Subject: Wheeled guide robot for walking trials

Our university group studies how blind people can be led indoors to a destination stored beforehand. We need a small wheeled guide robot with ultrasonic sensors, which goes ahead of a walking volunteer who keeps one hand on it. We will build one this year, program it ourselves and open it often to change electronics. The budget is small, so it should be a cheap machine for a one-off.

It works on dry, level floors at 0.8 m/s and turns on the spot. It must notice obstacles up to 0.7 m away over the whole front half circle. If the volunteer lets go, the drive must stop, even if our program has hung.

The hand needs a hold from 800 to 900 mm above the floor. In use the robot may be 400 mm wide and 600 mm long. For storage under a bench it must go below 300 mm in height without tools. One person carries it, so please stay under 6 kg.

While walking, a resting hand presses down with 20 N and must not tip the robot. The hold must also survive a 20 N upward pull, a 20 N backward tug where it joins the robot and, when parked, somebody leaning straight down on it with 150 N. People will press on the housing with 100 N. They will press on the sensor housing with 50 N, or lift it under its front with 50 N.

The drive supply is 12 V, and the whole robot may draw 30 W at rated load. We want 45 minutes of level walking from a charge, and charging without taking the batteries out. It must take our 40-pin controller module (6 V supply, 2.54 mm pitch, rows 15.24 mm apart), which does one task at a time.

---

## What the walk asks of the machine

The parts add up to about 5.5 kg (54 N), which I use for drive and strength. For tipping, where light is worse, I count on only 4.4 kg (43 N).

On 104 mm tyres, 0.8 m/s is 0.8 × 60 / (π × 0.104) = 147 rpm. With the hand's 20 N and a rolling resistance of 5 %, the drive needs (54 + 20) × 0.05 = 3.7 N. Reaching 0.8 m/s in two seconds adds 5.5 × 0.4 = 2.2 N. That makes 5.9 N in all.

The harder problem is the hand. It sits up to 0.9 m above the floor on a very light robot, so its place relative to the wheels decides the layout.

## Main choices

| Question | Chosen | Weighed against it |
|---|---|---|
| Turning on the spot | Two driven wheels near the nose, castor at the tail | Four driven wheels scrub: 0.8 × 43 N × 0.1075 m = 3.7 N m, while four of the same motors give 15 N × 0.149 m = 2.2 N m at rated torque |
| Seeing 180° | Nine fixed sonars, 22.5° apart | One swept sonar: eight turns of 22.5° at about 60 ms each take 0.5 s, in which the robot covers 0.4 m of its 0.7 m view |
| Hold | Hinged cane, locked at 0° or 10° | A rigid cane is 960 mm high in storage; one raked by 30° tips the robot under 20 N |

## The hand stays close to the castor

The cane stands at y = 215 mm behind the axle, directly above the castor's swivel. Raked by 10°, it puts the middle of the grip at y = 345. The centre of mass is estimated at y = 80. The castor touches the floor at y = 238 when trailing, or 192 after reversing. On wheels and castor alone:

- Trailing: the robot tips at 43 × (238 − 80) / (345 − 238) = 63 N.
- After reversing, pressed at the grip's top end (y = 361): 43 × (192 − 80) / (361 − 192) = 28 N.
- Part-way through a turn, pressed at the same place: the castor stands to one side, and the line from it to the far drive wheel crosses the robot's middle at y = 179. The robot tips at 43 × (179 − 80) / (361 − 179) = 23 N.

At 30° the hand would lie at y = 590, and even a trailing castor would give way at 43 × 158 / 352 = 19 N.

Friction alone can't hold the rake. The hand makes 20 N × 0.120 m = 2.4 N m, and the hinge's washers give an estimated 1.5 N m. So a bought index plunger drops a 5 mm pin into one of two holes in the socket, 42 mm from the pivot. The most the pin sees is what tips the 5.5 kg robot over its rear feet: 54 × 160 / 105 = 82 N, and 82 N × 0.120 / 0.042 = about 235 N.

Unlocked, friction keeps the cane from falling, and it lies down to 97°. The socket's toe stands on the tray when the cane is upright; its back meets the tray's rear bend at full tilt.

The cane is a 14 mm tube with a 1.5 mm wall, bonded into an 18 mm post. With 20 N on the raked grip's end, the tube at the post's mouth sees 20 × 120 / 167 = 14 MPa.

## Feet that catch it

Wheels and castor alone leave too narrow a stand. A press on the cap's front edge would tip the robot at 43 × 80 / 112 = 31 N instead of 50 N, and one on the lid's rear corner at 43 × 84 / 76 = 48 N instead of 100 N. With the castor askew, the upright hold would give way at 43 × (179 − 80) / (215 − 179) = 118 N instead of 150 N. So four acetal feet hang just clear of the floor, 185 mm to each side of the middle, two at y = −120 and two at y = 240.

- Cap's front edge: when the robot leans on the front feet, the edge stands 3 mm ahead of them, and tipping takes 43 × 194 / 3 = 2,800 N.
- Lid's rear corner: it lies 128 mm from the middle. The line from wheel to rear foot passes at 149 + 36 × 176 / 240 = 175 mm, so a press there can't tip the robot.
- Upright hold, castor askew: the robot leans on the castor and one rear foot. Their line lies 24 mm ahead of the hand and 110 mm behind the centre of mass, so it tips at 43 × 110 / 24 = 197 N.
- Raked hand, castor at its worst: the same line gives 43 × 121 / 165 = 32 N, or a little less as the bars bend.

The feet sit on two bars of 5 mm sheet. The rear one is clamped between the castor and its pillars and propped by a thinner pillar 80 mm to each side; the front one hangs from four such pillars. With 50 N on a foot, a bar sees 50 × 105 / 65 = 81 MPa across its screw hole. The soft tyres sink under load, so the front feet have 5 mm of air and the rear ones 2 mm.

## Nine sonars, two shelves

A sonar's holder is 46 mm wide and reaches 10 mm behind the board's face. In one row at 22.5°, the faces would need a radius of 23 / tan 11.25° + 10 = 126 mm. Five above and four below need only 67.5 mm. The shelves have a radius of 85 mm, so their edges stand at least 2 mm ahead of the sensor cans. A metal strut ties their noses together, so that a hand lifting the lower shelf loads both.

## Drive

| | Needed | Given |
|---|---|---|
| Pull | 5.9 N | 2 × 0.196 N m / 0.052 m = 7.5 N |
| Wheel speed | 147 rpm | 170 rpm |
| Shaft bending, 6 mm | Rolling: 18 N × 39 mm / 21.2 mm³ = 33 MPa. With 100 N on the lid's front corner: 111 N × 39 mm / 21.2 mm³ = 204 MPa | steel; its grade and the gearbox's permitted side load must be asked of the maker |

The gearmotor is a bought 37 mm spur unit at 20:1. Each wheel overhangs directly on its shaft, which saves an axle and two bearings. A turned hub takes the D shaft with two set screws and drives the rim by a 12 mm hexagon. The encoder disc has 13 holes, or 26 edges a turn, one for each 12.6 mm of travel.

The castor is passive, with a 50 mm wheel.

## Supply and the stop

Two 6 V, 1.2 Ah batteries in series drive the motors. A third feeds the controller, so motor current doesn't pull its voltage down. At rated load the motors take 2 × 1.1 A and the relays 0.07 A, so the draw is 12 V × 2.27 A + 6 V × 0.4 A = 29.6 W. One two-pole switch connects each pack either to the boards or to its own charging socket. The two sockets differ in size.

The grip carries a hold-to-run button. The relay coils and speed inputs return through it, so letting go cuts both drives without the controller. The released relays short the motors. Since the controller module does one task at a time, a small motion chip is to make the speed signals and count the encoders. The chip, the 5 V regulator and the speed MOSFETs aren't on the modelled boards yet and must be laid out there before release.

## Pieces for a single robot

Nothing here can repay a mould or die. Flat sheet, simple bends, bar work and powder printing need at most a drilling jig.

| Pieces | Material | Process | What it asks of the shape |
|---|---|---|---|
| Tray, band, brackets, strut, battery strap | Aluminium 5052-H32, 1.5 to 3 mm | Laser, bending | Inside radius of one thickness; holes near bends drilled afterwards |
| Tail plate, the feet's bars, encoder discs | Aluminium 5052-H32 | Laser | Flat |
| Hubs, post, cane | Aluminium 6061-T6 | Turning | Round stock; the hub's hexagon is milled |
| Post socket | Aluminium 6061-T6 | Milling | Outline and pivot from one side |
| Sleeve on the cane, feet | Acetal | Turning | Light press fit on the cane; the feet are tapped for their screws |
| Deck, box, lid, turret plates | Acrylic, 3 and 8 mm | Laser, solvent cement | Tabs with 0.3 to 0.6 mm play |
| Rims, grip, sonar mounts, cap | PA12 | Nylon powder printing | Openings that let powder out |

The 2 mm tray carries everything. Its flanges are riveted inside a band with 50 mm nose corners. The acrylic deck has 0.8 mm of play round its studs, because it grows about three times as much with heat as the tray.

## Leads and access

Sonar leads run inward, down a duct behind the turret's front plate and through a slot into the box. Motor and encoder leads rise through two grommets. The button's lead drops through the cane and has a loose loop under the tail, which pays out as the cane lies down.

Assembly starts with studs, grommets and band on the tray. Then come the motor brackets, cane hinge, rear bar, castor, motors, wheels, front bar and feet, followed by the deck and the cane. The plunger goes in after the deck. The box and the bench-built turret follow, then boards, batteries, wiring and lid. Afterwards the hinged lid opens without tools, boards lift off four or six screws, and each sonar, once unscrewed and unplugged, draws out forwards; the upper row's plugs are reached with the cap off.

## Check against the brief

| Target | Verdict |
|---|---|
| 0.8 m/s | Met: 0.93 m/s at rated speed |
| Turns on the spot | Met: opposed drive wheels and a swivel castor |
| 0.7 m over 180° | Missed for low steps and overhanging objects, which need the tilted sensors; the rest to be tested, above all for thin poles between beams |
| Stop on release | To be tested, with the stopping distance: the circuit is planned for it, and its four relays sit on the driver boards |
| Hold at 800 to 900 mm | Met: 772 to 949 mm raked, 780 to 960 mm upright |
| 400 × 600 mm in use | Met: 390 × 504 mm over the feet's bars, cane raked |
| Below 300 mm stored | Met: 261 mm |
| Below 6 kg | To be weighed; estimate 5.5 kg |
| 20 N resting hand | To be tested: at the worst place the robot leans on a rear foot from 23 N, less what the lock's play and the tube's bending take, and tips at about 32 N, less what the bars' bending takes |
| 20 N up, 20 N back at the root | Strength to be tested; the upward pull lifts the tail |
| 150 N on the parked hold | Tipping met upright: 197 N calculated with the castor askew. Missed if parked raked: it tips over the rear feet by 82 N at the latest. Either those feet move back to at least (43 × 80 + 150 × 361) / 193 = 298 mm behind the axle, with the lock worked out anew, or the group agrees to park the cane upright, which it hasn't been asked yet. Strength to be tested; on a rigid hinge the cane buckles at about π² × 69,000 × 1,170 / (4 × 838²) = 280 N |
| 100 N on the housing | Tipping met: the lid's rear corners lie inside the wheels and feet. Strength under a load in the middle to be tested: a 100 mm strip of lid alone sees 28 MPa, but tray, band and wheel screws share the path. Open for the motor shafts, at 204 MPa under a front corner: if the maker's limits are lower, the wheels need axles of their own |
| 50 N on or under the sensor housing | Tipping met: the front feet catch a press on the cap's front edge. Strength to be tested, mainly the cemented joints |
| 12 V, 30 W | 12 V met; 30 W to be tested: 29.6 W calculated at rated load, with almost no margin, and the tilted sensors come on top |
| 45 minutes | To be tested: 1.2 Ah / 0.9 A = 1.3 h nominal, and lead-acid gives less at this rate |
| Charging in place | Met: a socket for each pack in the box's rear wall |
| Controller module | Met: 40-pin socket, 2.54 mm pitch, rows 15.24 mm apart, 6 V |
| Low cost | Not costed: bought parts and one-off work must be priced and put to the group before release |

The feet may catch on carpet edges. Whether the routes have any must be asked of the group; if so, the feet must hang higher and the tipping sums be redone.

A light robot has weaknesses, and these are still open. It shows the way and is no walking aid: leaning hard on the raked grip lifts the nose. A level sideways push on the grip makes it lean on a foot from about 4 N and tips it over wheel and rear foot from 43 × 161 / 960 = 7 N, and a level backward pull of 4 to 8 N drags it or lifts its nose. Ballast low in the tray would raise the sideways figure to 59 × 161 / 960 = 10 N at most, where the robot reaches its 6 kg, the drive needs (59 + 20) × 0.05 + 6 × 0.4 = 6.4 N and the lock's pin sees 59 × 160 / 105 × 120 / 42 = 257 N. Backwards the feet help little: with 20 N resting on the raked grip's end, a pull of (43 × 160 − 20 × 121) / 949 = 4.7 N still lifts the nose. What a walking hand gives, sideways and backwards, must be measured with sighted people. At full motor load the batteries last far less than on a level floor. The sonars look out at 174 and 218 mm, so they can miss low steps and overhanging objects. Since a blind person follows, range sensors tilted down and up must watch the floor ahead and the space at head height; their reach follows from the stopping distance and, for those that look up, also from the height of a head, and their current must fit into the 30 W. Their number, places and angles have to be worked out from that. Stored, the cane makes the robot almost 1.2 m long; the group has yet to say whether its bench has that room.

The model below doesn't have the tilted sensors yet. They must be in it before it is released for building, and the hand's measured force must lie below what tips the robot before a blind volunteer takes the grip.

design.py (build123d, millimetres) builds the pieces and their assembly, and ends with product, the parts list, where each made piece names the folder of its shop programs. Its other words: bodies: what moves as one, the first standing still; joins: how the copies of a body hold; joints: a tree, each at 0 in the pose drawn; after: joints that move first; holds_by: the pair that keeps a setting, or hand, or load; stops: copies that meet at the end of a range; rolls: how it runs on the floor; cables: drawn only; order: each copy with the way it comes from, and how far; show: about six seconds of the product at work; along: threaded on before the wire is fixed; carries: the load of its use; yearly: how many are made in a year; spec: the ratings, loads, sizes and flows of such a product; drives: what moves each axis; tools: tool points with their payload. Part 1 of 3:

FILE: design.py
"""Guide robot: two driven wheels, a castor and four gliding feet, nine sonars in a turret, a box for batteries and boards, and a cane on a locking hinge with a hold-to-run button.

x points to the robot's left, y rearward, z up; the origin lies on the floor under the middle of the drive axle.
"""

import math

from build123d import *


# Stock and clearances
ACRYLIC, THICK_ACRYLIC = 3, 8
FRAME_T, BRACKET_T, CLIP_T = 2, 3, 1.5  # aluminium sheet, each bent to an inside radius of one thickness
PCB = 1.6
PLAY, THICK_PLAY = 0.3, 0.6  # of a tab in its slot: the cut's scatter and 5 % of the sheet
CLEAR = {2: 2.4, 3: 3.4, 4: 4.5, 6: 6.6}  # clearance holes, by thread
PILOT = {2.2: 1.7, 2.9: 2.3}  # holes for thread-forming screws
CORNER_R = 1.5  # of corners that a hand meets
WASHER_D, WASHER_T = {3: 9, 4: 12, 6: 18}, {3: 0.8, 4: 1, 6: 1.6}  # wide washers, by thread
CONE = 0.3  # height of a drill's point, in diameters

# Platform
FRAME_L, FRAME_W, FRAME_H = 370, 240, 25
NOSE, NOSE_R = -117, 50
TAIL = NOSE + FRAME_L
FRAME_TOP = 105
FRAME_UNDER = FRAME_TOP - FRAME_T
BAND_RETURN = 26  # the band's ends turn round the tail
FLANGE_H, NOSE_FLANGE_W, FLANGE_GAP = 20, 138, 4
RIVET_DROP, RIVET_HOLE = 10, 3.3  # the rivets stand clear of the flanges' bends
NOSE_RIVET_X = (-31, 31, 63)
RIVET_D, RIVET_HEAD, RIVET_RIM, RIVET_CROWN, RIVET_BULB, MANDREL_D = 3.2, 6.7, 0.45, 1.3, 4.6, 2
SIDE_RIVET_Y, TAIL_RIVET_X = (20, 75), 102
WINDOW_W, WINDOW_L, WINDOW_Y = 100, 45, -68  # lightens the tray's nose
CLINCH_HOLE = 4.2

# Deck
DECK_TOP = FRAME_TOP + ACRYLIC
DECK_W, DECK_NOSE, DECK_R, EAR_X, EAR_Y = 250, -130, 63, 71, -85
DECK_PLAY = 0.8  # round studs and screws, since acrylic grows three times as much as the tray
DECK_SCREWS = [(s * x, y) for x, y in ((68, -106), (98, 232)) for s in (1, -1)]  # the front pair keeps its clinch nuts off the edge
GROMMETS = [(s * 92, 46) for s in (1, -1)]
GROMMET_HOLE, GROMMET_D, GROMMET_BORE, GROMMET_LIP, GROMMET_ROOM = 16, 21, 12, 2, 23  # a three-way plug passes

# Drive: a 37 mm spur gearmotor with a 6 mm D shaft and M3 holes on a 31 mm circle
TYRE_D, TYRE_W, TRACK = 104, 52, 298
AXLE_Z = TYRE_D / 2
MOTOR_X = 104  # the gearhead's face; the wheel overhangs it, and its 18 N put 2 MPa on the front bush at 0.05 m/s, a fifteenth of what sintered bronze bears
GEARHEAD_D, GEARHEAD_L, CAN_D, CAN_L, SHAFT_OFF = 37, 22, 34.5, 50, 7
SHAFT_D, SHAFT_FLAT, SHAFT_L, FLAT_L, BOSS_D, BOSS_H = 6, 5.5, 21, 12, 12, 6
MOTOR_RING, MOTOR_THREAD_L, TERMINAL_X, TERMINAL_L = 31, 4, 11, 6
MOTOR_HOLES = [(s * MOTOR_RING / 2 * math.cos(math.radians(30)), SHAFT_OFF + t * MOTOR_RING / 4) for s in (1, -1) for t in (1, -1)]
MOTOR_THREADS = MOTOR_HOLES + [(0, SHAFT_OFF + t * MOTOR_RING / 2) for t in (1, -1)]  # four of the six are used; a screw may enter 3
BRACKET_W, BRACKET_LOW, BRACKET_R = 56, 32, 6
BRACKET_FOOT, BRACKET_STUD_X, BRACKET_STUD_Y = 40, (75, 91), 20
BRACKET_STUDS = [(s * x, t * BRACKET_STUD_Y) for s in (1, -1) for x in BRACKET_STUD_X for t in (1, -1)]

# Hub: a 12 mm hexagon and an M4 screw, as on model wheels
HUB_X, HUB_D, HUB_L, HEX, HEX_L = 111, 18, 45, 12, 7
HUB_REAM, HUB_DRILL, HUB_PILOT, HUB_TAP, HUB_CORE, HUB_SET_SCREWS = 16, 17, 5.8, 11, 15, (4.5, 10.5)
HUB_THREAD, HUB_CORE_D, HUB_MOUTH, HEX_BLANK, HEX_LEAD = 4, 3.3, 4.6, 14, 1  # M4; the hexagon is milled from a turned end with a lead-in
SET_SCREW_D, SET_SCREW_L = 4, 6
EDGE = 0.5  # chamfer of turned edges

# Wheel; widths count outward from the tyre's middle
RIM_D, BEAD_D, BEAD_AT, RIM_FACE, RIM_WALL = 63, 57, 20, 22, 2.5
DISH, DISH_T, RIM_BOSS_D, RIM_BOSS_AT, SCREW_WELL_D = 16, 4, 18, 18, 10
SPOKES, SPOKE_W, SPOKE_FROM, SPOKE_TO = 5, 11, 13, 24
SLEEVE_D, SLEEVE_END, PRINT_PLAY, RIM_WEB = 23, -23, 0.4, 4
HUB_END = HUB_X + HUB_L - TRACK / 2
SHOULDER_R, TREAD, LUG_DEPTH, TREAD_PITCHES, TYRE_WALL = 12, 2, 7, 22, 3
TREAD_ROWS = [(1, 8.5, 12, 6, 0), (10.5, 17, 12, -5, 0.5), (19, 27, 10, 0, 0)]  # from, to, length, slant, share of a pitch

# Encoders
DISC_D, DISC_T, DISC_HOLES, DISC_HOLE_L, DISC_HOLE_W = 55, 2, 13, 8, 5
DISC_SCREWS, DISC_SCREW_R, DISC_BOSS_D, DISC_BOSS_L, SENSOR_R = 3, 12.5, 5.4, 12, 20.5
SENSOR_HOLE_Y, SENSOR_HOLE_Z, SENSOR_SPACER, SENSOR_PLUG_Y = 23, 8, 5, 33
SENSOR_X = MOTOR_X + BRACKET_T + SENSOR_SPACER

# Castor, 50 mm with a 60 x 60 plate, under the post
POST_Y = 215
CASTOR_D, CASTOR_W, CASTOR_H, CASTOR_PLATE, CASTOR_T, CASTOR_HOLES = 50, 20, 70, 60, 2, 48
CASTOR_TRAIL, CASTOR_HUB, CASTOR_AXLE, RACE_D, RACE_H = 23, 25, 6, 40, 8
CASTOR_BOLTS = [(s * CASTOR_HOLES / 2, POST_Y + t * CASTOR_HOLES / 2) for s in (1, -1) for t in (1, -1)]
TAIL_PLATE_W, TAIL_PLATE_L = 180, 62
CANE_GROMMET = (0, POST_Y)
BAR_T = 5  # of the feet's bars, flat sheet; the rear one lies on the castor's plate
PILLAR_L = FRAME_UNDER - BRACKET_T - CASTOR_H - BAR_T

# Gliding feet, which catch the robot before it tips; the front pair hangs 5 mm clear, since the soft tyres sink, and the rear pair 2 mm
FEET_X, NOSE_FEET_Y, TAIL_FEET_Y, FEET_D, FEET_L, FEET_TAP = 185, -120, 240, 16, 68, 14
BAR_W, NOSE_BAR_TOP, TAIL_BAR_TOP = 20, FRAME_UNDER - PILLAR_L, CASTOR_H + BAR_T
NOSE_BAR_STUDS = [(s * 84, y) for y in (-92, -62) for s in (1, -1)]
TAIL_BAR_STUDS = [(s * 80, TAIL_FEET_Y) for s in (1, -1)]
FEET = [(s * FEET_X, y, top) for y, top in ((NOSE_FEET_Y, NOSE_BAR_TOP), (TAIL_FEET_Y, TAIL_BAR_TOP)) for s in (1, -1)]  # with their bar's top

# Cane: a dark post, a white sleeve and a bright tube
POST_D, POST_TOP, TIP_L, CANE_D = 18, 272, 36, 14
POST_WALL, CANE_WALL, CANE_SEAT, CANE_SEAT_L, TIP_BORE = 2.5, 1.5, 14.1, 40, 13.9

# Grip and its button
GRIP_FOOT, GRIP_L, GRIP_D, GRIP_NECK_D, GRIP_WALL, GRIP_END_R, GRIP_SEAT_L = 780, 180, 30, 22, 2.5, 10, 35
BARREL_D, BARREL_L, BARREL_AT = 27, 42, 58
BUTTON_THREAD, BUTTON_PITCH, BUTTON_THREAD_L = 12, 0.75, 12
BUTTON_HEAD, BUTTON_D, BUTTON_RAISE, BUTTON_TRAVEL, BUTTON_DEPTH, BUTTON_TAB = 1.5, 9, 2, 1.5, 18, 5
HATCH_D, HATCH_HEAD, HATCH_HEAD_H, HATCH_DEEP, HATCH_BARB, HATCH_WALL, HATCH_FINGERS = 20, 24, 1.6, 8.7, 0.4, 1.2, 6
GRIP_TOP = GRIP_FOOT + GRIP_L
CANE_FOOT = POST_TOP - CANE_SEAT_L
CANE_L = GRIP_FOOT + GRIP_SEAT_L - CANE_FOOT

# The cane's hinge; y counts from the cane's axis and z from the tray
PIVOT_Y, PIVOT_Z, PIVOT_HOLE = 10, 17, 6.2  # behind the axis, so that the upright cane leans on its stop
CANE_RAKE, CANE_TILT = 10, 97  # it locks upright or raked, with the hand close over the castor; unlocked, it lies down to the floor and can't lever the robot over
SOCKET_W, SOCKET_H, SOCKET_FRONT, SOCKET_BORE, SOCKET_DEPTH, SOCKET_SET_SCREWS = 22, 64, -18, 18.2, 40, (32, 54)
SOCKET_TOE, ARCH_H, ARCH_R, LEAD_BORE = 4, 8, 9, 10  # the lead passes with its plug on
SOCKET_BACK = WASHER_D[6] / 2  # from the pivot to the slanted back
CANE_BRACKET_H, CANE_BRACKET_END, CANE_BRACKET_R = 28, 34, 6
SPRING_D, SPRING_BORE, SPRING_T, SPRING_H, SPRING_SQUEEZE = 12.5, 6.2, 0.7, 1, 0.15  # they press two nylon washers, which keep the unlocked cane from falling
CANE_BRACKET_X = SOCKET_W / 2 + WASHER_T[6]
SPRING_X = CANE_BRACKET_X + BRACKET_T + WASHER_T[6]
PIVOT_X = SPRING_X + SPRING_H - SPRING_SQUEEZE
PIVOT_AT = (POST_Y + PIVOT_Y, FRAME_TOP + PIVOT_Z)
POST_FOOT = FRAME_TOP + SOCKET_H - SOCKET_DEPTH

# The hinge's lock: an M10 x 1 index plunger with a 5 mm pin in the left bracket, and a hole in the socket for each setting
PLUNGER_D, PLUNGER_PITCH, PLUNGER_THREAD_L, PLUNGER_FLATS, PLUNGER_HEX_H = 10, 1, 17, 13, 6
PLUNGER_PIN, PLUNGER_TRAVEL, KNOB_D, KNOB_H, PLUNGER_NUT_FLATS, PLUNGER_NUT_H = 5, 5, 21, 20, 16, 5
INDEX_R, INDEX_ANGLE, INDEX_HOLE, INDEX_GAP = 42, 15, 5.1, 0.5  # from the pivot, rearward of upright; the socket passes the thread's end by the gap
INDEX_HOLES = [(PIVOT_Y + INDEX_R * math.sin(math.radians(a)), PIVOT_Z + INDEX_R * math.cos(math.radians(a))) for a in (INDEX_ANGLE, INDEX_ANGLE - CANE_RAKE)]
PLUNGER_Y, PLUNGER_Z = INDEX_HOLES[0]
PLUNGER_X = SOCKET_W / 2 + INDEX_GAP + PLUNGER_THREAD_L
INDEX_BRACKET_H, INDEX_BRACKET_SLOPE = 68, 44  # its upper front corner is cut off

# Box and lid
BOX_W, BOX_L, BOX_H = DECK_W, 176, 85
BOX_TOP = DECK_TOP + BOX_H
LID_W, LID_GAP = 256, 1
LID_TOP = BOX_TOP + ACRYLIC
FINGER = 30  # one tab at each corner
CLEAT_W, CLEAT_L, CLEAT_X, CLEAT_Y = 22, 20, 108, 11
CLEAT_STUDS = [(s * CLEAT_X, y) for y in (ACRYLIC + CLEAT_Y, BOX_L - ACRYLIC - CLEAT_Y) for s in (1, -1)]
HINGE_X, HINGE_W, HINGE_LEAF, HINGE_T, KNUCKLE_R, HINGE_PIN = 73, 38, 19, 2.5, 3, 2
END_KNUCKLES, MIDDLE_KNUCKLE = [(s * 3 * HINGE_W / 8, HINGE_W / 4) for s in (1, -1)], [(0, HINGE_W / 2 - 0.3)]  # middle and width
HINGE_AT = (BOX_L + KNUCKLE_R, LID_TOP + KNUCKLE_R)
LID_REACH = (HINGE_AT[0] - LID_GAP, KNUCKLE_R)  # from the hinge to the front edge, which leans on the upright cane
LID_OPEN = round(180 - math.degrees(math.atan2(*LID_REACH) - math.asin((POST_Y - CANE_D / 2 - HINGE_AT[0]) / math.hypot(*LID_REACH))), 1)
PANEL_Z, SWITCH_X, FUSE_X, PANEL_BUSH = 166, -62, (-110, -90), 12

# Main switch, fuse holders and charging sockets
TOGGLE_CASE, TOGGLE_BUSH, TOGGLE_PIVOT, TOGGLE_TILT = (29, 19, 20), 12, 7.8, 13
TOGGLE_TABS = [(x, y) for y in (5.25, -5.25) for x in (0, -9.5, 9.5)]  # battery, load and charger of the motor pole, then of the logic pole
TOGGLE_TAB_L, KEYWAY_W, KEYWAY_DEEP = 8, 1.8, 0.85
FUSE_BODY, FUSE_TABS, FUSE_FLAT = 22, (-3.5, 3.5), 0.8  # the flat keeps a holder from turning with its cap
MOTOR_JACK = dict(neck=12, flats=11, length=14, flange=13.8, high=2, mouth=6.3, deep=10, pin=2, tag=(2.2, 0.4, 4.5), tag_y=4)  # for a 5.5 x 2.1 barrel plug
LOGIC_JACK = dict(neck=8, flats=7.3, length=12, flange=10.2, high=1.5, mouth=3.9, deep=9, pin=1.3, tag=(1.6, 0.3, 5), tag_y=2.6)  # for a 3.5 x 1.35 one, so that the chargers can't be swapped
JACKS = {62: MOTOR_JACK, 90: LOGIC_JACK}  # by their x

# Turret
TURRET_Y, TURRET_W, TURRET_FRONT, TURRET_TOP = -38, 164, -29, 261
TURRET_BACK = -THICK_ACRYLIC
FOOT_W, FOOT_FRONT = 228, -51
SHELF_R, LOWER_SHELF, UPPER_SHELF = 85, 160, 204  # heights of their top faces
TAB_W, TAB_X = 20, 58
CHEEK_H = UPPER_SHELF - ACRYLIC - DECK_TOP
CHEEK_L = TURRET_BACK - TURRET_FRONT - ACRYLIC
WING_X, WING_Y, WING_H, WING_TAB_Z = 119, -17, 69, 25
CAP_R, CAP_H, CAP_TOP, CAP_EDGE = 78, 24, 260, 4
CAP_WALL, CAP_RIB, CAP_SCREW_X, CAP_SCREW_Z, CAP_BOSS_D, CAP_BOSS_L = 2, 4, 40, 251, 8, 12
TURRET_STUDS = [(s * 30, WING_Y) for s in (1, -1)]
TURRET_SCREW_X, TURRET_SCREW_Z = 68, 182
LOOM_W, LOOM_H, LOOM_Z, LOOM_SHELF_L, RISER_HOLE, RISER_TOP = 108, 16, 170, 15, 13, 222  # ways for the sonars' leads with their plugs on
STRUT_R, STRUT_W, STRUT_TOE, STRUT_TOE_W, STRUT_SCREW_R, STRUT_SCREW_X = 76, 12, 88, 22, 81.5, 3.5  # the sonars beside it draw out past its web
ACCESS_HOLE = 7  # in the lower shelf, under the strut's top screw

# Sonars: numbered from the right, every second one in the upper row
SONARS, SONAR_STEP, SONAR_R, SONAR_Z = 9, 22.5, 67.5, 13.5  # radius of the board's face; cans above the shelf
SONAR_W, SONAR_H, SONAR_HOLE_X, SONAR_HOLE_Y = 45.7, 21.3, 20.3, 8.25
CAN_OD, CAN_ID, CAN_H, CAN_PITCH, MESH_AT = 16, 12.5, 12.5, 25.4, 10
SONAR_HOLES = [(s * SONAR_HOLE_X, s * SONAR_HOLE_Y) for s in (1, -1)]
PLUG_W, PLUG_T, PLUG_H, PLUG_AT, PIN, PIN_PITCH, PIN_L, PIN_OFF = 9, 5, 12, 8.5, 0.64, 2.54, 6, 1.3
MOUNT_W, MOUNT_FOOT_W, MOUNT_FOOT_T, MOUNT_H, MOUNT_GAP, MOUNT_T = 46, 42, 2, 24, 7.5, 2.5
LUG_Y, LUG_D, LUG_H, PEG_Y, PEG_HOLE = 12, 7, 11, -6, 4

# Batteries, 6 V 1.2 Ah with 4.8 mm tabs; they are sold 24 to 25 wide, and the bay takes the widest
BATTERY_W, BATTERY_L, BATTERY_H, BATTERY_Y, BATTERIES = 25, 97, 52, 122.5, 3
BATTERY_TAB_Y, BATTERY_TAB_Z, BLADE_T, BLADE_L, RECEPTACLE_L = 43, 3.5, 0.8, 6, 14
BATTERY_PITCH = BATTERY_W + PLAY
BAY_W, BAY_L = BATTERIES * BATTERY_W + 1.5, BATTERY_L + 1.5
PAD_T, PAD_SQUEEZED, STRAP_W, STRAP_END, STRAP_STUD_X, STRAP_SLOT = 8, 5.4, 24, 58, 50, 6.5
STRAP_H = FRAME_TOP + BATTERY_H + PAD_SQUEEZED + CLIP_T - DECK_TOP
STRAP_STUDS = [(s * STRAP_STUD_X, BATTERY_Y) for s in (1, -1)]

# Boards
STANDOFF_L, BOARD_HOLE, BOARD_R, BOARD_INSET = 12, 3.2, 3, 5
BOARD_Z = DECK_TOP + STANDOFF_L
CONTROLLER_W, CONTROLLER_L, CONTROLLER_Y = 140, 60, 40
DRIVER_W, DRIVER_L, DRIVER_X, DRIVER_Y = 48, 76, 86, 112
CONTROLLER_HOLES = [(s * (CONTROLLER_W / 2 - BOARD_INSET), t * (CONTROLLER_L / 2 - BOARD_INSET)) for s in (1, 0, -1) for t in (1, -1)]
DRIVER_HOLES = [(s * (DRIVER_W / 2 - BOARD_INSET), t * (DRIVER_L / 2 - BOARD_INSET)) for s in (1, -1) for t in (1, -1)]
BOARD_STUDS = [(x, CONTROLLER_Y + y) for x, y in CONTROLLER_HOLES] + [(s * DRIVER_X + x, DRIVER_Y + y) for s in (1, -1) for x, y in DRIVER_HOLES]
LEAD_PITCH = 12
SONAR_SOCKETS = [(LEAD_PITCH * (k - SONARS // 2), -16, 0) for k in range(SONARS)]  # x, y and turn on their boards
ENCODER_SOCKETS = [(s * 64, -8, 90) for s in (1, -1)]
DRIVE_SOCKETS = [(s * 64, 9, 90) for s in (1, -1)]
BUTTON_SOCKET, LOGIC_SOCKET, MODULE_AT = (-50, 23, 0), (-34, 22, 0), (0, 4)
CONTROL_SOCKET, MOTOR_SOCKET, POWER_SOCKET = (0, -32, 0), (0, -20, 0), (0, 31, 0)
RELAY, RELAY_SPOTS = (16.5, 22.5, 19), [(s * 9, 5, 0) for s in (1, -1)]  # forward and reverse, on each driver board
XH = dict(pitch=2.5, ends=2.4, deep=5.75, high=7, mated=10)  # JST XH, 3 A
VH = dict(pitch=3.96, ends=1.9, deep=9.7, high=10, mated=16.5)  # JST VH shrouded, 10 A
VH_HOLES = [(-1.98, 0.35, 1.7), (1.98, 0.35, 1.7), (-3.48, 3.75, 1.4)]  # its two pins and its peg: x, y and diameter
GRIP = 0.04  # by which contacts spring on their pins and blades
CLIP_AT, CLIP_EYE = (-46, 160), 5
MOTOR_CLIPS = [(x / 2, y) for x, y in GROMMETS]  # relieve the motors' solder tabs
BUTTON_DIP, UNDER_RUN, UNDER_GROMMET, SIGNAL_RUN, CONTROL_RUN, MOTOR_RUN, BUTTON_RUN, SUPPLY_RUN, CHARGE_RUN = 79, 86, 90, 146, 150, 156, 160, 168, 186  # heights at which the leads run
SIGNAL, CONTROL = 3, 4.2  # cables of two or three and of seven cores of 0.14 mm2
STRAND = 1.5  # pitch of an encoder's three wires
WIRE, MOTOR_WIRE, THIN_WIRE = 1.6, 1.5, 1.2  # 0.5 (three fit one push-on terminal), 0.34 (the most that an XH contact takes) and 0.14 mm2

UP = (Align.CENTER, Align.CENTER, Align.MIN)
DOWN = (Align.CENTER, Align.CENTER, Align.MAX)
FROM_LOW = (Align.CENTER, Align.MIN)
CORNER = (Align.MIN, Align.MIN)
SIDES = (1, -1)  # left, right


def angle_section(t, leg):
    """A flange that leaves a sheet's top face at the origin and bends down."""
    with BuildSketch(mode=Mode.PRIVATE) as section:
        with Locations((0, -2 * t)):
            Circle(2 * t)
            Circle(t, mode=Mode.SUBTRACT)
            Rectangle(2 * t, 2 * t, align=CORNER, mode=Mode.INTERSECT)
        with Locations((t, -leg)):
            Rectangle(t, leg - 2 * t, align=CORNER)
    return section.sketch


def dee(radius, back):
    """Half round toward the nose, straight to the back edge."""
    with BuildSketch(mode=Mode.PRIVATE) as outline:
        with BuildLine():
            ThreePointArc((-radius, 0), (0, -radius), (radius, 0))
            Polyline((radius, 0), (radius, back), (-radius, back), (-radius, 0))
        make_face()
    return outline.sketch


def sonar_angle(k):
    return SONAR_STEP * (k - SONARS // 2)


def lane(k):
    """Where a sonar's lead, running inward, comes in line with its socket; counted from the turret's axis."""
    x = SONAR_SOCKETS[k][0]
    return (x, -x / math.tan(math.radians(sonar_angle(k))))


def mount_holes(row):
    """Screw and peg holes of the lower (1) or upper (0) row's mounts."""
    with BuildSketch(mode=Mode.PRIVATE) as holes:
        for k in range(row, SONARS, 2):
            with Locations(Rot(Z=sonar_angle(k))):
                with Locations((0, LUG_Y - SONAR_R)):
                    Circle(CLEAR[3] / 2)
                with Locations((0, PEG_Y - SONAR_R)):
                    Circle(PEG_HOLE / 2)
    return holes.sketch


# ---------------------------------------------------------------- platform


def make_tray():
    """Carries everything; its top face lies on z = 0, and its four flanges hang inside the band."""
    inset = 3 * FRAME_T
    half, front, rear = FRAME_W / 2 - inset, NOSE + inset, TAIL - inset
    side_from, side_to = NOSE + NOSE_R + FLANGE_GAP, rear - FLANGE_GAP
    with BuildPart() as tray:
        with BuildSketch() as top:
            with Locations((0, front)):
                Rectangle(2 * half, rear - front, align=FROM_LOW)
            fillet(top.vertices().group_by(Axis.Y)[0], NOSE_R - inset)
            with Locations((0, WINDOW_Y)):
                RectangleRounded(WINDOW_W, WINDOW_L, 10, mode=Mode.SUBTRACT)
        extrude(amount=-FRAME_T)
        flanges = [((s * half, (side_from + side_to) / 2), (s, 0), side_to - side_from, FLANGE_H) for s in SIDES]
        flanges += [((0, front), (0, -1), NOSE_FLANGE_W, FLANGE_H), ((0, rear), (0, 1), 2 * (half - FLANGE_GAP), FRAME_H)]
        for root, (u, v), length, depth in flanges:
            extrude(Plane((*root, 0), (u, v, 0), (v, -u, 0)) * angle_section(FRAME_T, depth), amount=length / 2, both=True)
        for d, places in (
            (4, BRACKET_STUDS + CLEAT_STUDS + TURRET_STUDS + STRAP_STUDS + NOSE_BAR_STUDS + TAIL_BAR_STUDS),
            (3, BOARD_STUDS),
            (CLINCH_HOLE, DECK_SCREWS),
            (GROMMET_HOLE, [*GROMMETS, CANE_GROMMET]),
            (CLEAR[6], CASTOR_BOLTS),
        ):
            with Locations(*places):
                Hole(d / 2)
        with Locations(*rivet_places()):
            Cylinder(RIVET_HOLE / 2, 3 * FRAME_T, align=DOWN, mode=Mode.SUBTRACT)
    return tray.part


def rivet_places():
    """On the band's outside, z pointing out of it; heights count from the platform's top."""
    spots = [((x, NOSE), (0, -1)) for x in NOSE_RIVET_X] + [((s * TAIL_RIVET_X, TAIL), (0, 1)) for s in SIDES]
    spots += [((s * FRAME_W / 2, y), (s, 0)) for s in SIDES for y in SIDE_RIVET_Y]
    return [Plane((*at, -RIVET_DROP), (0, 0, 1), (*out, 0)).location for at, out in spots]


def make_band():
    """The platform's bright edge: one strip, rolled round the nose."""
    with BuildPart() as band:
        with BuildSketch():
            for inset, mode in ((0, Mode.ADD), (FRAME_T, Mode.SUBTRACT)):
                with BuildSketch(mode=mode) as plan:
                    with Locations((0, NOSE + inset)):
                        Rectangle(FRAME_W - 2 * inset, FRAME_L - 2 * inset, align=FROM_LOW)
                    fillet(plan.vertices().group_by(Axis.Y)[0], NOSE_R - inset)
                    fillet(plan.vertices().group_by(Axis.Y)[-1], 2 * FRAME_T - inset)
            with Locations((0, TAIL)):
                Rectangle(FRAME_W - 2 * BAND_RETURN, 4 * FRAME_T, mode=Mode.SUBTRACT)
        extrude(amount=-FRAME_H)
        with Locations(*rivet_places()):
            Cylinder(RIVET_HOLE / 2, 2 * FRAME_T, align=DOWN, mode=Mode.SUBTRACT)
    return band.part


def make_deck():
    """Black sheet over the tray, with an ear ahead of each tyre and a bay that locates the batteries."""
    with BuildPart() as deck:
        with BuildSketch() as outline:
            with Locations((0, DECK_NOSE + DECK_R)):
                SlotCenterToCenter(2 * EAR_X, 2 * DECK_R)
            with Locations((0, EAR_Y)):
                Rectangle(2 * DECK_W, FRAME_L, align=FROM_LOW, mode=Mode.SUBTRACT)
                Rectangle(DECK_W, TAIL - EAR_Y, align=FROM_LOW)
            with Locations((0, POST_Y - (TAIL_PLATE_L + ACRYLIC) / 2)):  # notch for the cane's hinge
                RectangleRounded(2 * CANE_BRACKET_END + ACRYLIC, 2 * TAIL_PLATE_L, ACRYLIC, align=FROM_LOW, mode=Mode.SUBTRACT)
            fillet(outline.vertices().group_by(Axis.Y)[1], CORNER_R)
            fillet(outline.vertices().group_by(Axis.Y)[-1], 2 * CORNER_R)
            with Locations((0, BATTERY_Y)):
                RectangleRounded(BAY_W, BAY_L, CORNER_R, mode=Mode.SUBTRACT)
        extrude(amount=ACRYLIC)
        for d, places in ((4 + DECK_PLAY, CLEAT_STUDS + TURRET_STUDS + STRAP_STUDS), (3 + DECK_PLAY, BOARD_STUDS + DECK_SCREWS), (GROMMET_ROOM, GROMMETS)):
            with Locations(*places):
                Hole(d / 2)
    return deck.part


def make_tail_plate():
    """Stiffens the tray between the castor and the cane's hinge."""
    with BuildPart() as plate:
        with BuildSketch():
            RectangleRounded(TAIL_PLATE_W, TAIL_PLATE_L, 6)
        extrude(amount=BRACKET_T)
        Hole(GROMMET_ROOM / 2)
        with Locations(*[(x, y - POST_Y) for x, y in TAIL_BAR_STUDS]):
            Hole(CLEAR[4] / 2)
        with GridLocations(CASTOR_HOLES, CASTOR_HOLES, 2, 2):
            Hole(CLEAR[6] / 2)
    return plate.part


# ---------------------------------------------------------------- drive


def make_motor_bracket():
    """The foot's top lies on z = 0 and the leg's outer face on x = 0; holes for the sensor on both sides let it serve left and right."""
    outer, axle = MOTOR_X + BRACKET_T, AXLE_Z - FRAME_UNDER
    with BuildPart() as bracket:
        extrude(Plane.XZ.shift_origin((-2 * BRACKET_T, 0, 0)) * angle_section(BRACKET_T, FRAME_UNDER - BRACKET_LOW), amount=BRACKET_W / 2, both=True)
        with Locations((-BRACKET_FOOT, 0, 0)):
            Box(BRACKET_FOOT - 2 * BRACKET_T, BRACKET_W, BRACKET_T, align=(Align.MIN, Align.CENTER, Align.MAX))
        fillet(bracket.edges().filter_by(Axis.X).group_by(Axis.Z)[0] + bracket.edges().filter_by(Axis.Z).group_by(Axis.X)[0], BRACKET_R)
        with Locations(*[(x - outer, t * BRACKET_STUD_Y) for x in BRACKET_STUD_X for t in SIDES]):
            Hole(CLEAR[4] / 2)
        with BuildSketch(Plane.YZ.shift_origin((0, 0, axle))):
            Circle((BOSS_D + 0.3) / 2)
            with Locations(*MOTOR_HOLES):
                Circle(CLEAR[3] / 2)
            with GridLocations(2 * SENSOR_HOLE_Y, 2 * SENSOR_HOLE_Z, 2, 2):
                Circle(3 / 2)  # M3
        extrude(amount=-BRACKET_T, mode=Mode.SUBTRACT)
    return bracket.part


def make_gearmotor():
    """Its face lies on z = 0 and its shaft on z; the 20:1 spur train and its bronze bushes are inside the bought unit."""
    end = -GEARHEAD_L - CAN_L
    with BuildPart() as motor:
        with Locations((0, SHAFT_OFF, 0)):
            Cylinder(GEARHEAD_D / 2, 3, align=DOWN)  # front plate
            Cylinder(GEARHEAD_D / 2 - 0.3, GEARHEAD_L, align=DOWN)
            with Locations((0, 0, 1 - GEARHEAD_L)):
                Cylinder(GEARHEAD_D / 2, 1, align=DOWN)  # back plate
            Cylinder(CAN_D / 2, -end, align=DOWN)
        fillet(motor.edges().filter_by(GeomType.CIRCLE).group_by(Axis.Z)[0], 2)
        with Locations(*MOTOR_THREADS):
            Cylinder(3 / 2, MOTOR_THREAD_L, align=DOWN, mode=Mode.SUBTRACT)
        Cylinder(BOSS_D / 2, BOSS_H, align=UP)
        Cylinder(SHAFT_D / 2 + 0.02, 2 * BOSS_H, mode=Mode.SUBTRACT)
        with Locations((0, SHAFT_OFF, end)):
            Cylinder(5, 2.5, align=DOWN)  # rear bearing
            with GridLocations(2 * TERMINAL_X, 0, 2, 1):
                Box(0.5, 3, TERMINAL_L, align=DOWN)
    return motor.part


def make_gearmotor_shaft():
    with BuildPart() as shaft:
        with Locations((0, 0, SHAFT_L)):
            Cylinder(SHAFT_D / 2 - 0.01, SHAFT_L + BOSS_H - 0.1, align=DOWN)
        chamfer(shaft.edges().group_by(Axis.Z)[-1], EDGE)
        with Locations((0, SHAFT_FLAT - SHAFT_D / 2, SHAFT_L - FLAT_L)):
            Box(SHAFT_D, SHAFT_D, FLAT_L, align=(Align.CENTER, Align.MIN, Align.MIN), mode=Mode.SUBTRACT)
    return shaft.part


def make_hub():
    """From the motor's end at z = 0: reamed for the shaft, with a set screw at each end of its flat; the hexagon drives the rim."""
    r, blank, tap, core, hex_from = HUB_D / 2, HEX_BLANK / 2, HUB_THREAD / 2, HUB_CORE_D / 2, HUB_L - HEX_L
    with BuildPart() as hub:
        with BuildSketch(Plane.XZ):
            Polygon(
                (SHAFT_D / 2 + EDGE, 0), (r - EDGE, 0), (r, EDGE), (r, hex_from - EDGE), (r - EDGE, hex_from),
                (blank, hex_from), (blank, HUB_L - HEX_LEAD), (blank - HEX_LEAD, HUB_L), (HUB_MOUTH / 2, HUB_L), (tap, HUB_L + tap - HUB_MOUTH / 2),
                (tap, HUB_L - HUB_TAP), (core, HUB_L - HUB_TAP), (core, HUB_L - HUB_CORE), (0, HUB_L - HUB_CORE - CONE * HUB_CORE_D),
                (0, HUB_DRILL + CONE * HUB_PILOT), (HUB_PILOT / 2, HUB_DRILL), (HUB_PILOT / 2, HUB_REAM), (SHAFT_D / 2, HUB_REAM), (SHAFT_D / 2, EDGE),
                align=None,
            )
        revolve(axis=Axis.Z)
        with BuildSketch(Plane.XY.offset(hex_from)):
            Circle(r)
            RegularPolygon(HEX / 2, 6, major_radius=False, mode=Mode.SUBTRACT)
        extrude(amount=HEX_L, mode=Mode.SUBTRACT)
        with Locations(*[Location((0, 0, z), (-90, 0, 0)) for z in HUB_SET_SCREWS]):
            Cylinder(SET_SCREW_D / 2, HUB_D, align=UP, mode=Mode.SUBTRACT)
    return hub.part


def make_rim():
    """Five spokes in a dished face; the sleeve slides over the hub and carries the encoder disc."""
    bead, inner, bore = BEAD_D / 2, BEAD_D / 2 - RIM_WALL, (HUB_D + PRINT_PLAY) / 2
    with BuildPart() as rim:
        with BuildSketch(Plane.XZ):
            Polygon(
                (SCREW_WELL_D / 2, RIM_BOSS_AT), (RIM_BOSS_D / 2 - 1, RIM_BOSS_AT), (RIM_BOSS_D / 2 + 1, DISH), (inner - 1, DISH), (inner + 2, RIM_FACE),
                (RIM_D / 2, RIM_FACE), (RIM_D / 2, BEAD_AT), (bead, BEAD_AT), (bead, -BEAD_AT), (bead + 1, -BEAD_AT), (bead + 1, -BEAD_AT - 1), (bead, -RIM_FACE),
                (inner, -RIM_FACE), (inner, DISH - DISH_T), (SLEEVE_D / 2, DISH - DISH_T), (SLEEVE_D / 2, SLEEVE_END),
                (bore + EDGE, SLEEVE_END), (bore, SLEEVE_END + EDGE), (bore, HUB_END - HEX_L + 1), (CLEAR[4] / 2, HUB_END - HEX_L + 1),
                (CLEAR[4] / 2, HUB_END + RIM_WEB), (SCREW_WELL_D / 2, HUB_END + RIM_WEB),
                align=None,
            )
        revolve(axis=Axis.Z)
        with BuildSketch(Plane.XY.offset(HUB_END)):
            RegularPolygon((HEX + PRINT_PLAY) / 2, 6, major_radius=False)
        extrude(amount=-HEX_L, mode=Mode.SUBTRACT)
        with BuildSketch(Plane.XY.offset(DISH - DISH_T)) as windows:
            Circle(SPOKE_TO)
            Circle(SPOKE_FROM, mode=Mode.SUBTRACT)
            with PolarLocations(SPOKE_TO / 2 + 2, SPOKES, -90):
                Rectangle(SPOKE_TO, SPOKE_W, mode=Mode.SUBTRACT)
            fillet(windows.vertices(), 2)
        extrude(amount=DISH_T, mode=Mode.SUBTRACT)
        with BuildSketch(Plane.XY.offset(SLEEVE_END)):
            with PolarLocations(DISC_SCREW_R, DISC_SCREWS):
                Circle(DISC_BOSS_D / 2)
        extrude(amount=DISC_BOSS_L)
        with Locations((0, 0, SLEEVE_END)), PolarLocations(DISC_SCREW_R, DISC_SCREWS):
            Cylinder(PILOT[2.2] / 2, DISC_BOSS_L - 3, align=UP, mode=Mode.SUBTRACT)
    return rim.part


def tyre_section(under, bead_at):
    """The tyre's half section, so far under the tops of its blocks."""
    r, w = TYRE_D / 2 - under, TYRE_W / 2 - under * 0.6
    with BuildSketch(Plane.XZ, mode=Mode.PRIVATE) as section:
        Polygon((BEAD_D / 2, -bead_at), (RIM_D / 2, -bead_at), (RIM_D / 2 + 5, -w), (r, -w), (r, w), (RIM_D / 2 + 5, w), (RIM_D / 2, bead_at), (BEAD_D / 2, bead_at), align=None)
        fillet(section.vertices().group_by(Axis.X)[-1], SHOULDER_R - under)
        fillet(section.vertices().group_by(Axis.X)[2], 4)
    return section.sketch


def make_tyre():
    """A hollow model tyre with three rows of blocks, the inner two slanted, to each side of a middle groove."""
    pitch = 360 / TREAD_PITCHES
    with BuildPart() as tyre:
        for s in SIDES:
            for start, stop, length, slant, share in TREAD_ROWS:
                root = TYRE_D / 2 - LUG_DEPTH
                with BuildSketch(*[Rot(Z=pitch * (k + share + s / 4)) * Plane.YZ.offset(root).location for k in range(TREAD_PITCHES)]):
                    Polygon(*[((u * length + v * slant) / 2, s * (stop if v > 0 else start)) for u, v in ((-1, -1), (1, -1), (1, 1), (-1, 1))][::s], align=None)
        extrude(amount=SHOULDER_R)
        revolve(tyre_section(0, BEAD_AT), Axis.Z, mode=Mode.INTERSECT)
        revolve(tyre_section(TREAD, BEAD_AT), Axis.Z)
        revolve(tyre_section(TREAD + TYRE_WALL, BEAD_AT - TYRE_WALL), Axis.Z, mode=Mode.SUBTRACT)
    return tyre.part


def make_tyre_foam():
    """Fills the tyre."""
    with BuildPart() as foam:
        revolve(tyre_section(TREAD + TYRE_WALL, BEAD_AT - TYRE_WALL), Axis.Z)
    return foam.part


def make_encoder_disc():
    """Bright metal, which returns the sensor's light; thirteen oval holes give an edge for each 12.6 mm of travel, the nominal half inch."""
    with BuildPart() as disc:
        with BuildSketch():
            Circle(DISC_D / 2)
            Circle((HUB_D + PRINT_PLAY) / 2, mode=Mode.SUBTRACT)
            with PolarLocations(SENSOR_R, DISC_HOLES):
                SlotOverall(DISC_HOLE_L, DISC_HOLE_W, mode=Mode.SUBTRACT)
            with PolarLocations(DISC_SCREW_R, DISC_SCREWS):
                Circle(CLEAR[2] / 2, mode=Mode.SUBTRACT)
        extrude(amount=-DISC_T)
    return disc.part


def make_encoder_sensor():
    """Reflective infrared module; the axle lies on z."""
    with BuildPart() as sensor:
        with Locations((SENSOR_HOLE_Y + 2.5, 0, 0)):
            Box(23, 24, PCB, align=UP)
        with Locations((SENSOR_R, 0, PCB)):
            Box(7, 7, 7.4, align=UP)
            with Locations((0, 0, 7.4)), GridLocations(3, 0, 2, 1):
                Cylinder(1.1, 1, mode=Mode.SUBTRACT)  # emitter and receiver
        with Locations((SENSOR_PLUG_Y - 3, 0, PCB)):
            Box(4, 5, 1.5, align=UP)  # modulator
        with Locations(*[(SENSOR_HOLE_Y, s * SENSOR_HOLE_Z) for s in SIDES]):
            Hole(BOARD_HOLE / 2)
    return sensor.part


# ---------------------------------------------------------------- castor


def make_castor_plate():
    floor = 2 * CASTOR_T + RACE_H
    with BuildPart() as plate:
        with BuildSketch():
            RectangleRounded(CASTOR_PLATE, CASTOR_PLATE, 5)
        extrude(amount=-CASTOR_T)
        with GridLocations(CASTOR_HOLES, CASTOR_HOLES, 2, 2):
            Hole(6.2 / 2)
        with Locations((0, 0, -CASTOR_T)):
            Cone(0.46 * RACE_D, 0.36 * RACE_D, 0.45 * RACE_H, align=DOWN)  # upper ball race
        Cylinder(4, floor + 0.2, align=DOWN)  # king pin, riveted under the fork
        with Locations((0, 0, -floor - 0.2)):
            Cone(3.6, 5.8, 1.8, align=DOWN)
    return plate.part


def make_castor_fork():
    top, axle = -CASTOR_T - RACE_H, CASTOR_D / 2 - CASTOR_H
    with BuildPart() as fork:
        with BuildSketch(Plane.XZ):  # a crown and two legs
            with Locations((0, top - CASTOR_H)):
                RectangleRounded(CASTOR_HUB + 2 * CASTOR_T, 2 * CASTOR_H, 2.5 * CASTOR_T)
                RectangleRounded(CASTOR_HUB, 2 * CASTOR_H - 2 * CASTOR_T, 1.5 * CASTOR_T, mode=Mode.SUBTRACT)
        extrude(amount=2 * CASTOR_D, both=True)
        with BuildSketch(Plane.YZ):
            with Locations((CASTOR_TRAIL, axle)):
                Circle(1.3 * CASTOR_AXLE)
            with Locations((0, top - RACE_H / 2)):
                Rectangle(RACE_D, RACE_H)
            make_hull()
        extrude(amount=CASTOR_D, both=True, mode=Mode.INTERSECT)
        with Locations((0, 0, top)):
            Cone(RACE_D / 2, 0.46 * RACE_D, 0.54 * RACE_H, align=UP)  # lower ball race
            Cylinder(4.1, 3 * RACE_H, mode=Mode.SUBTRACT)
        with Locations(Location((0, CASTOR_TRAIL, axle), (0, 90, 0))):
            Cylinder(CASTOR_AXLE / 2, CASTOR_HUB + 2 * CASTOR_T + 1.6 * CASTOR_AXLE)
        for s in SIDES:  # bolt head and nut
            with BuildSketch(Plane((s * (CASTOR_HUB / 2 + CASTOR_T), CASTOR_TRAIL, axle), (0, 1, 0), (s, 0, 0))):
                RegularPolygon(5, 6, major_radius=False)
            extrude(amount=4)
    return fork.part


def make_castor_wheel():
    with BuildPart() as wheel:
        Cylinder(CASTOR_D / 2, CASTOR_W)
        fillet(wheel.edges().filter_by(GeomType.CIRCLE), 3)
        with Locations(*[(0, 0, s * CASTOR_W / 2) for s in SIDES]):
            Cylinder(CASTOR_D / 3, 0.6 * CASTOR_W, mode=Mode.SUBTRACT)
        Cylinder(7.5, CASTOR_HUB - 0.4)
        Hole(CASTOR_AXLE / 2 + 0.1)
    return wheel.part


# ---------------------------------------------------------------- feet


def make_nose_bar():
    """Carries the front feet; its top lies on z = 0 and their line on y = 0."""
    with BuildPart() as bar:
        with BuildSketch() as outline:
            SlotOverall(2 * FEET_X + BAR_W, BAR_W)
            with Locations(*[(s * NOSE_BAR_STUDS[0][0], 0) for s in SIDES]):
                Rectangle(BAR_W, NOSE_BAR_STUDS[-1][1] - NOSE_FEET_Y + BAR_W / 2, align=FROM_LOW)
            fillet(outline.vertices().group_by(Axis.Y)[-1], 6)
        extrude(amount=-BAR_T)
        with GridLocations(2 * FEET_X, 0, 2, 1):
            Hole(CLEAR[6] / 2)
        with Locations(*[(x, y - NOSE_FEET_Y) for x, y in NOSE_BAR_STUDS]):
            Hole(CLEAR[4] / 2)
    return bar.part


def make_tail_bar():
    """Carries the rear feet and is clamped on the castor's plate; its top lies on z = 0 and the feet's line on y = 0."""
    with BuildPart() as bar:
        with BuildSketch():
            SlotOverall(2 * FEET_X + BAR_W, BAR_W)
            with Locations((0, POST_Y - TAIL_FEET_Y)):
                RectangleRounded(CASTOR_PLATE, CASTOR_PLATE, 5)
        extrude(amount=-BAR_T)
        with GridLocations(2 * FEET_X, 0, 2, 1):
            Hole(CLEAR[6] / 2)
        with Locations(*[(x, y - TAIL_FEET_Y) for x, y in CASTOR_BOLTS]):
            Hole(CLEAR[6] / 2)
        with Locations(*[(x, y - TAIL_FEET_Y) for x, y in TAIL_BAR_STUDS]):
            Hole(CLEAR[4] / 2)
    return bar.part


def make_gliding_foot():
    """Hangs under its bar from z = 0; the rounded end slides when it meets the floor."""
    with BuildPart() as foot:
        Cylinder(FEET_D / 2, FEET_L, align=DOWN)
        fillet(foot.edges().group_by(Axis.Z)[0], 4)
        Cylinder(6 / 2, FEET_TAP, align=DOWN, mode=Mode.SUBTRACT)  # M6
    return foot.part


# ---------------------------------------------------------------- cane


def fork_side(height):
    """One side of the hinge's fork: its foot lies on z = 0 and its leg's inner face on x = 0."""
    t, foot = BRACKET_T, CANE_BRACKET_END - CANE_BRACKET_X
    with BuildPart() as side:
        extrude(Plane((2 * t, 0, 0), (-1, 0, 0), (0, -1, 0)) * angle_section(t, height), amount=TAIL_PLATE_L / 2, both=True)
        with Locations((2 * t, 0, 0)):
            Box(foot - 2 * t, TAIL_PLATE_L, t, align=(Align.MIN, Align.CENTER, Align.MIN))
        fillet(side.edges().filter_by(Axis.Z).group_by(Axis.X)[-1], CANE_BRACKET_R)
        with Locations((CASTOR_HOLES / 2 - CANE_BRACKET_X, 0, 0)), GridLocations(0, CASTOR_HOLES, 1, 2):
            Hole(CLEAR[6] / 2)
    return side.part


def make_cane_bracket():
    """The fork's right side; its y points forward."""
    with BuildPart() as bracket:
        add(fork_side(CANE_BRACKET_H))
        fillet(bracket.edges().filter_by(Axis.X).group_by(Axis.Z)[-1], CANE_BRACKET_R)
        with BuildSketch(Plane.YZ), Locations((-PIVOT_Y, PIVOT_Z)):
            Circle(PIVOT_HOLE / 2)
        extrude(amount=BRACKET_T, mode=Mode.SUBTRACT)
    return bracket.part


def make_index_bracket():
    """The fork's left side, which rises to carry the plunger."""
    with BuildPart() as bracket:
        add(fork_side(INDEX_BRACKET_H))
        chamfer(bracket.edges().filter_by(Axis.X).group_by(Axis.Z)[-1].sort_by(Axis.Y)[0], INDEX_BRACKET_SLOPE)
        fillet(bracket.edges().filter_by(Axis.X).filter_by_position(Axis.Z, PIVOT_Z, INDEX_BRACKET_H + 1), CANE_BRACKET_R)
        with BuildSketch(Plane.YZ):
            with Locations((PIVOT_Y, PIVOT_Z)):
                Circle(PIVOT_HOLE / 2)
            with Locations((PLUNGER_Y, PLUNGER_Z)):
                Circle(PLUNGER_D / 2)  # M10 x 1
        extrude(amount=BRACKET_T, mode=Mode.SUBTRACT)
    return bracket.part


def socket_outline():
    """Seen from the side: the toe stands on the tray while the cane is upright, the back lies on the tray's rear bend at full tilt, and the arch spans the grommet."""
    bend = Vector(TAIL - 3 * FRAME_T - PIVOT_AT[0], -PIVOT_Z - 2 * FRAME_T).rotate(Axis.Z, CANE_TILT)  # its centre, from the pivot
    slant = math.acos((SOCKET_BACK + 2 * FRAME_T) / bend.length) - math.atan2(bend.Y, bend.X)
    back = [(PIVOT_Y + SOCKET_BACK / math.cos(slant) + (z - PIVOT_Z) * math.tan(slant), z) for z in (ARCH_H, SOCKET_H)]
    toe = SOCKET_FRONT + SOCKET_TOE
    arch = Vector(toe + ARCH_H, ARCH_H)
    with BuildSketch(mode=Mode.PRIVATE) as outline:
        Polygon((SOCKET_FRONT, 0), (toe, 0), arch, *back, (SOCKET_FRONT, SOCKET_H), align=None)
        fillet(outline.vertices().sort_by_distance(arch)[0], ARCH_R)
        fillet(outline.vertices().group_by(Axis.Y)[-1], CORNER_R)
    return outline.sketch


def make_post_socket():
    """The hinge's moving half: the cane's axis lies on z, two set screws hold the post, and the plunger's pin enters from the left."""
    with BuildPart() as socket:
        with BuildSketch(Plane.YZ):
            add(socket_outline())
            with Locations((PIVOT_Y, PIVOT_Z)):
                Circle(PIVOT_HOLE / 2, mode=Mode.SUBTRACT)
        extrude(amount=SOCKET_W / 2, both=True)
        with Locations(Plane.YZ.offset(SOCKET_W / 2)), Locations(*INDEX_HOLES):
            CounterSinkHole(INDEX_HOLE / 2, INDEX_HOLE / 2 + EDGE, counter_sink_angle=90)
        with Locations((0, 0, SOCKET_H)):
            CounterSinkHole(SOCKET_BORE / 2, SOCKET_BORE / 2 + EDGE, SOCKET_DEPTH, 90)
            Hole(LEAD_BORE / 2)
        with Locations(*[Location((0, 0, z), (90, 0, 0)) for z in SOCKET_SET_SCREWS]):
            Cylinder(SET_SCREW_D / 2, -SOCKET_FRONT, align=UP, mode=Mode.SUBTRACT)
    return socket.part


def make_disc_spring():
    """Unloaded; its outer edge stands on z = 0."""
    with BuildPart() as spring:
        with BuildSketch(Plane.XZ):
            Polygon((SPRING_D / 2, 0), (SPRING_D / 2, SPRING_T), (SPRING_BORE / 2, SPRING_H), (SPRING_BORE / 2, SPRING_H - SPRING_T), align=None)
        revolve(axis=Axis.Z)
    return spring.part


def make_index_plunger():
    """The threaded body; its hexagon stands on z = 0, and its spring is inside the bought unit."""
    with BuildPart() as body:
        Cylinder(PLUNGER_D / 2, PLUNGER_THREAD_L, align=DOWN)
        chamfer(body.edges().group_by(Axis.Z)[0], 0.6 * PLUNGER_PITCH)
        with BuildSketch():
            RegularPolygon(PLUNGER_FLATS / 2, 6, major_radius=False)
        extrude(amount=PLUNGER_HEX_H)
        Hole(PLUNGER_PIN / 2 + 0.03)
    return body.part


def make_index_pin():
    """The plunger's pin, sprung out, with its knob; pulled and given a quarter turn, it stays back."""
    low, r, reach = PLUNGER_HEX_H + 0.3, KNOB_D / 2, PLUNGER_THREAD_L + PLUNGER_TRAVEL
    with BuildPart() as pin:
        with Locations((0, 0, -reach)):
            Cylinder(PLUNGER_PIN / 2, reach + low, align=UP)
        chamfer(pin.edges().group_by(Axis.Z)[0], 0.08 * PLUNGER_PIN)
        with BuildSketch(Plane.XZ):
            with BuildLine():
                neck = Spline((0.62 * r, low), (0.94 * r, low + 0.55 * KNOB_H), tangents=((-0.1, 1), (1, 0.9)))
                rim = ThreePointArc(neck @ 1, (r, low + 0.65 * KNOB_H), (0.93 * r, low + 0.76 * KNOB_H))
                crown = Spline(rim @ 1, (0, low + KNOB_H), tangents=((-0.6, 0.5), (-1, 0)))
                Polyline(crown @ 1, (0, low), neck @ 0)
            make_face()
        revolve(axis=Axis.Z)
    return pin.part


def make_post():
    """The cane's dark lower length; its top is bored for the bright tube."""
    length = POST_TOP - POST_FOOT
    with BuildPart() as post:
        Cylinder(POST_D / 2, length, align=UP)
        chamfer(post.edges().group_by(Axis.Z)[0], EDGE)
        Hole(POST_D / 2 - POST_WALL)
        with Locations((0, 0, length)):
            CounterSinkHole(CANE_SEAT / 2, CANE_SEAT / 2 + EDGE, CANE_SEAT_L, 90)
    return post.part

def make_post_tip():
    """The white sleeve over the joint of the two tubes; it is pressed on the cane and stands on the post at z = 0."""
    with BuildPart() as tip:
        Cylinder(POST_D / 2, TIP_L, align=UP)
        with Locations((0, 0, TIP_L)):
            CounterSinkHole(TIP_BORE / 2, TIP_BORE / 2 + EDGE, counter_sink_angle=90)
        chamfer(tip.edges().group_by(Axis.Z)[-1].sort_by(SortBy.RADIUS)[-1], EDGE)
    return tip.part


def make_cane():
    """The bright tube, bonded into post and grip."""
    with BuildPart() as cane:
        Cylinder(CANE_D / 2, CANE_L, align=UP)
        chamfer(cane.edges().filter_by(GeomType.CIRCLE), EDGE)
        Hole(CANE_D / 2 - CANE_WALL)
    return cane.part


def make_grip():
    """Hollow, with a cross barrel under the hand: the button lies under the thumb at its front, and the button's nut is reached from its rear."""
    r, neck, seat, way = GRIP_D / 2, GRIP_NECK_D / 2, (CANE_D + PRINT_PLAY) / 2, CANE_D / 2 - CANE_WALL
    barrel_at = Location((0, 0, BARREL_AT), (90, 0, 0))
    with BuildPart() as room:
        with Locations((0, 0, GRIP_SEAT_L + GRIP_WALL)):
            Cylinder(r - GRIP_WALL, GRIP_L - GRIP_SEAT_L - 2 * GRIP_WALL, align=UP)
        fillet(room.edges().sort_by(Axis.Z)[-1], GRIP_END_R - GRIP_WALL)
        with Locations(barrel_at):
            Cylinder(BARREL_D / 2 - GRIP_WALL, BARREL_L - 2 * GRIP_WALL)
    with BuildPart() as grip:
        with BuildSketch(Plane.XZ) as section:
            Polygon(
                (seat + EDGE, 0), (neck, 0), (r, GRIP_SEAT_L), (r, GRIP_L), (0, GRIP_L), (0, GRIP_SEAT_L + GRIP_WALL),
                (way, GRIP_SEAT_L + GRIP_WALL), (way, GRIP_SEAT_L), (seat, GRIP_SEAT_L), (seat, EDGE),
                align=None,
            )
            fillet(section.vertices().group_by(Axis.Y)[-1].sort_by(Axis.X)[-1], GRIP_END_R)
        revolve(axis=Axis.Z)
        with Locations(barrel_at):
            Cylinder(BARREL_D / 2, BARREL_L)
        fillet(grip.edges().group_by(Axis.Y)[0] + grip.edges().group_by(Axis.Y)[-1], 1)
        add(room.part, mode=Mode.SUBTRACT)
        with Locations(barrel_at):
            Cylinder((BUTTON_THREAD + PRINT_PLAY) / 2, BARREL_L, align=UP, mode=Mode.SUBTRACT)
            Cylinder(HATCH_D / 2, BARREL_L, align=DOWN, mode=Mode.SUBTRACT)
    return grip.part


def make_grip_plug():
    """Nylon hole plug; its head seats on z = 0 and its fingers catch behind the wall."""
    shank, barb, bore = HATCH_D / 2 - 0.05, HATCH_D / 2 + HATCH_BARB, HATCH_D / 2 - HATCH_WALL
    with BuildPart() as hatch:
        with BuildSketch(Plane.XZ):
            Polygon((bore, 0), (bore, -HATCH_DEEP), (shank - EDGE, -HATCH_DEEP), (barb, -GRIP_WALL - 2 * HATCH_BARB), (shank, -GRIP_WALL), (shank, 0), align=None)
        revolve(axis=Axis.Z)
        with PolarLocations(HATCH_D / 2, HATCH_FINGERS):
            Box(HATCH_D / 2, 2, HATCH_DEEP, align=DOWN, mode=Mode.SUBTRACT)
        Cylinder(HATCH_HEAD / 2, HATCH_HEAD_H, align=UP)
        fillet(hatch.edges().sort_by(Axis.Z)[-1], 1)
    return hatch.part


def make_run_button_body():
    """Its head seats on z = 0."""
    with BuildPart() as body:
        Cylinder(7, BUTTON_HEAD, align=UP)
        chamfer(body.edges().sort_by(Axis.Z)[-1], 0.8)
        Cylinder(BUTTON_THREAD / 2, BUTTON_THREAD_L, align=DOWN)
        Cylinder(BUTTON_THREAD / 2 - 1, BUTTON_DEPTH, align=DOWN)  # switch block
        with Locations((0, 0, -BUTTON_DEPTH)), GridLocations(5, 0, 2, 1):
            Box(0.5, 2.2, BUTTON_TAB, align=DOWN)
        with Locations((0, 0, -1 - BUTTON_TRAVEL)):
            Cylinder(BUTTON_D / 2 + 0.1, 9, align=UP, mode=Mode.SUBTRACT)
    return body.part


def make_run_button():
    """Springs back when it is let go, and stands proud, so that it is found by touch."""
    with BuildPart() as button:
        with Locations((0, 0, -1)):
            Cylinder(BUTTON_D / 2, 1 + BUTTON_HEAD + BUTTON_RAISE, align=UP)
        fillet(button.edges().sort_by(Axis.Z)[-1], 0.25)
    return button.part


# ---------------------------------------------------------------- box; upright sheets lie flat, their lower edge on y = 0


def end_wall():
    with BuildSketch(mode=Mode.PRIVATE) as wall:
        Rectangle(BOX_W, BOX_H, align=FROM_LOW)
        with Locations(*[(s * BOX_W / 2, BOX_H / 2) for s in SIDES]):
            Rectangle(2 * ACRYLIC, FINGER + PLAY, mode=Mode.SUBTRACT)
    return wall.sketch


def make_front_wall():
    with BuildPart() as wall:
        with BuildSketch():
            add(end_wall())
            with Locations((0, LOOM_Z - DECK_TOP)):
                RectangleRounded(LOOM_W, LOOM_H, 3, mode=Mode.SUBTRACT)
        extrude(amount=ACRYLIC)
        with Locations(*[(s * TURRET_SCREW_X, TURRET_SCREW_Z - DECK_TOP) for s in SIDES]):
            Hole(CLEAR[4] / 2)
    return wall.part
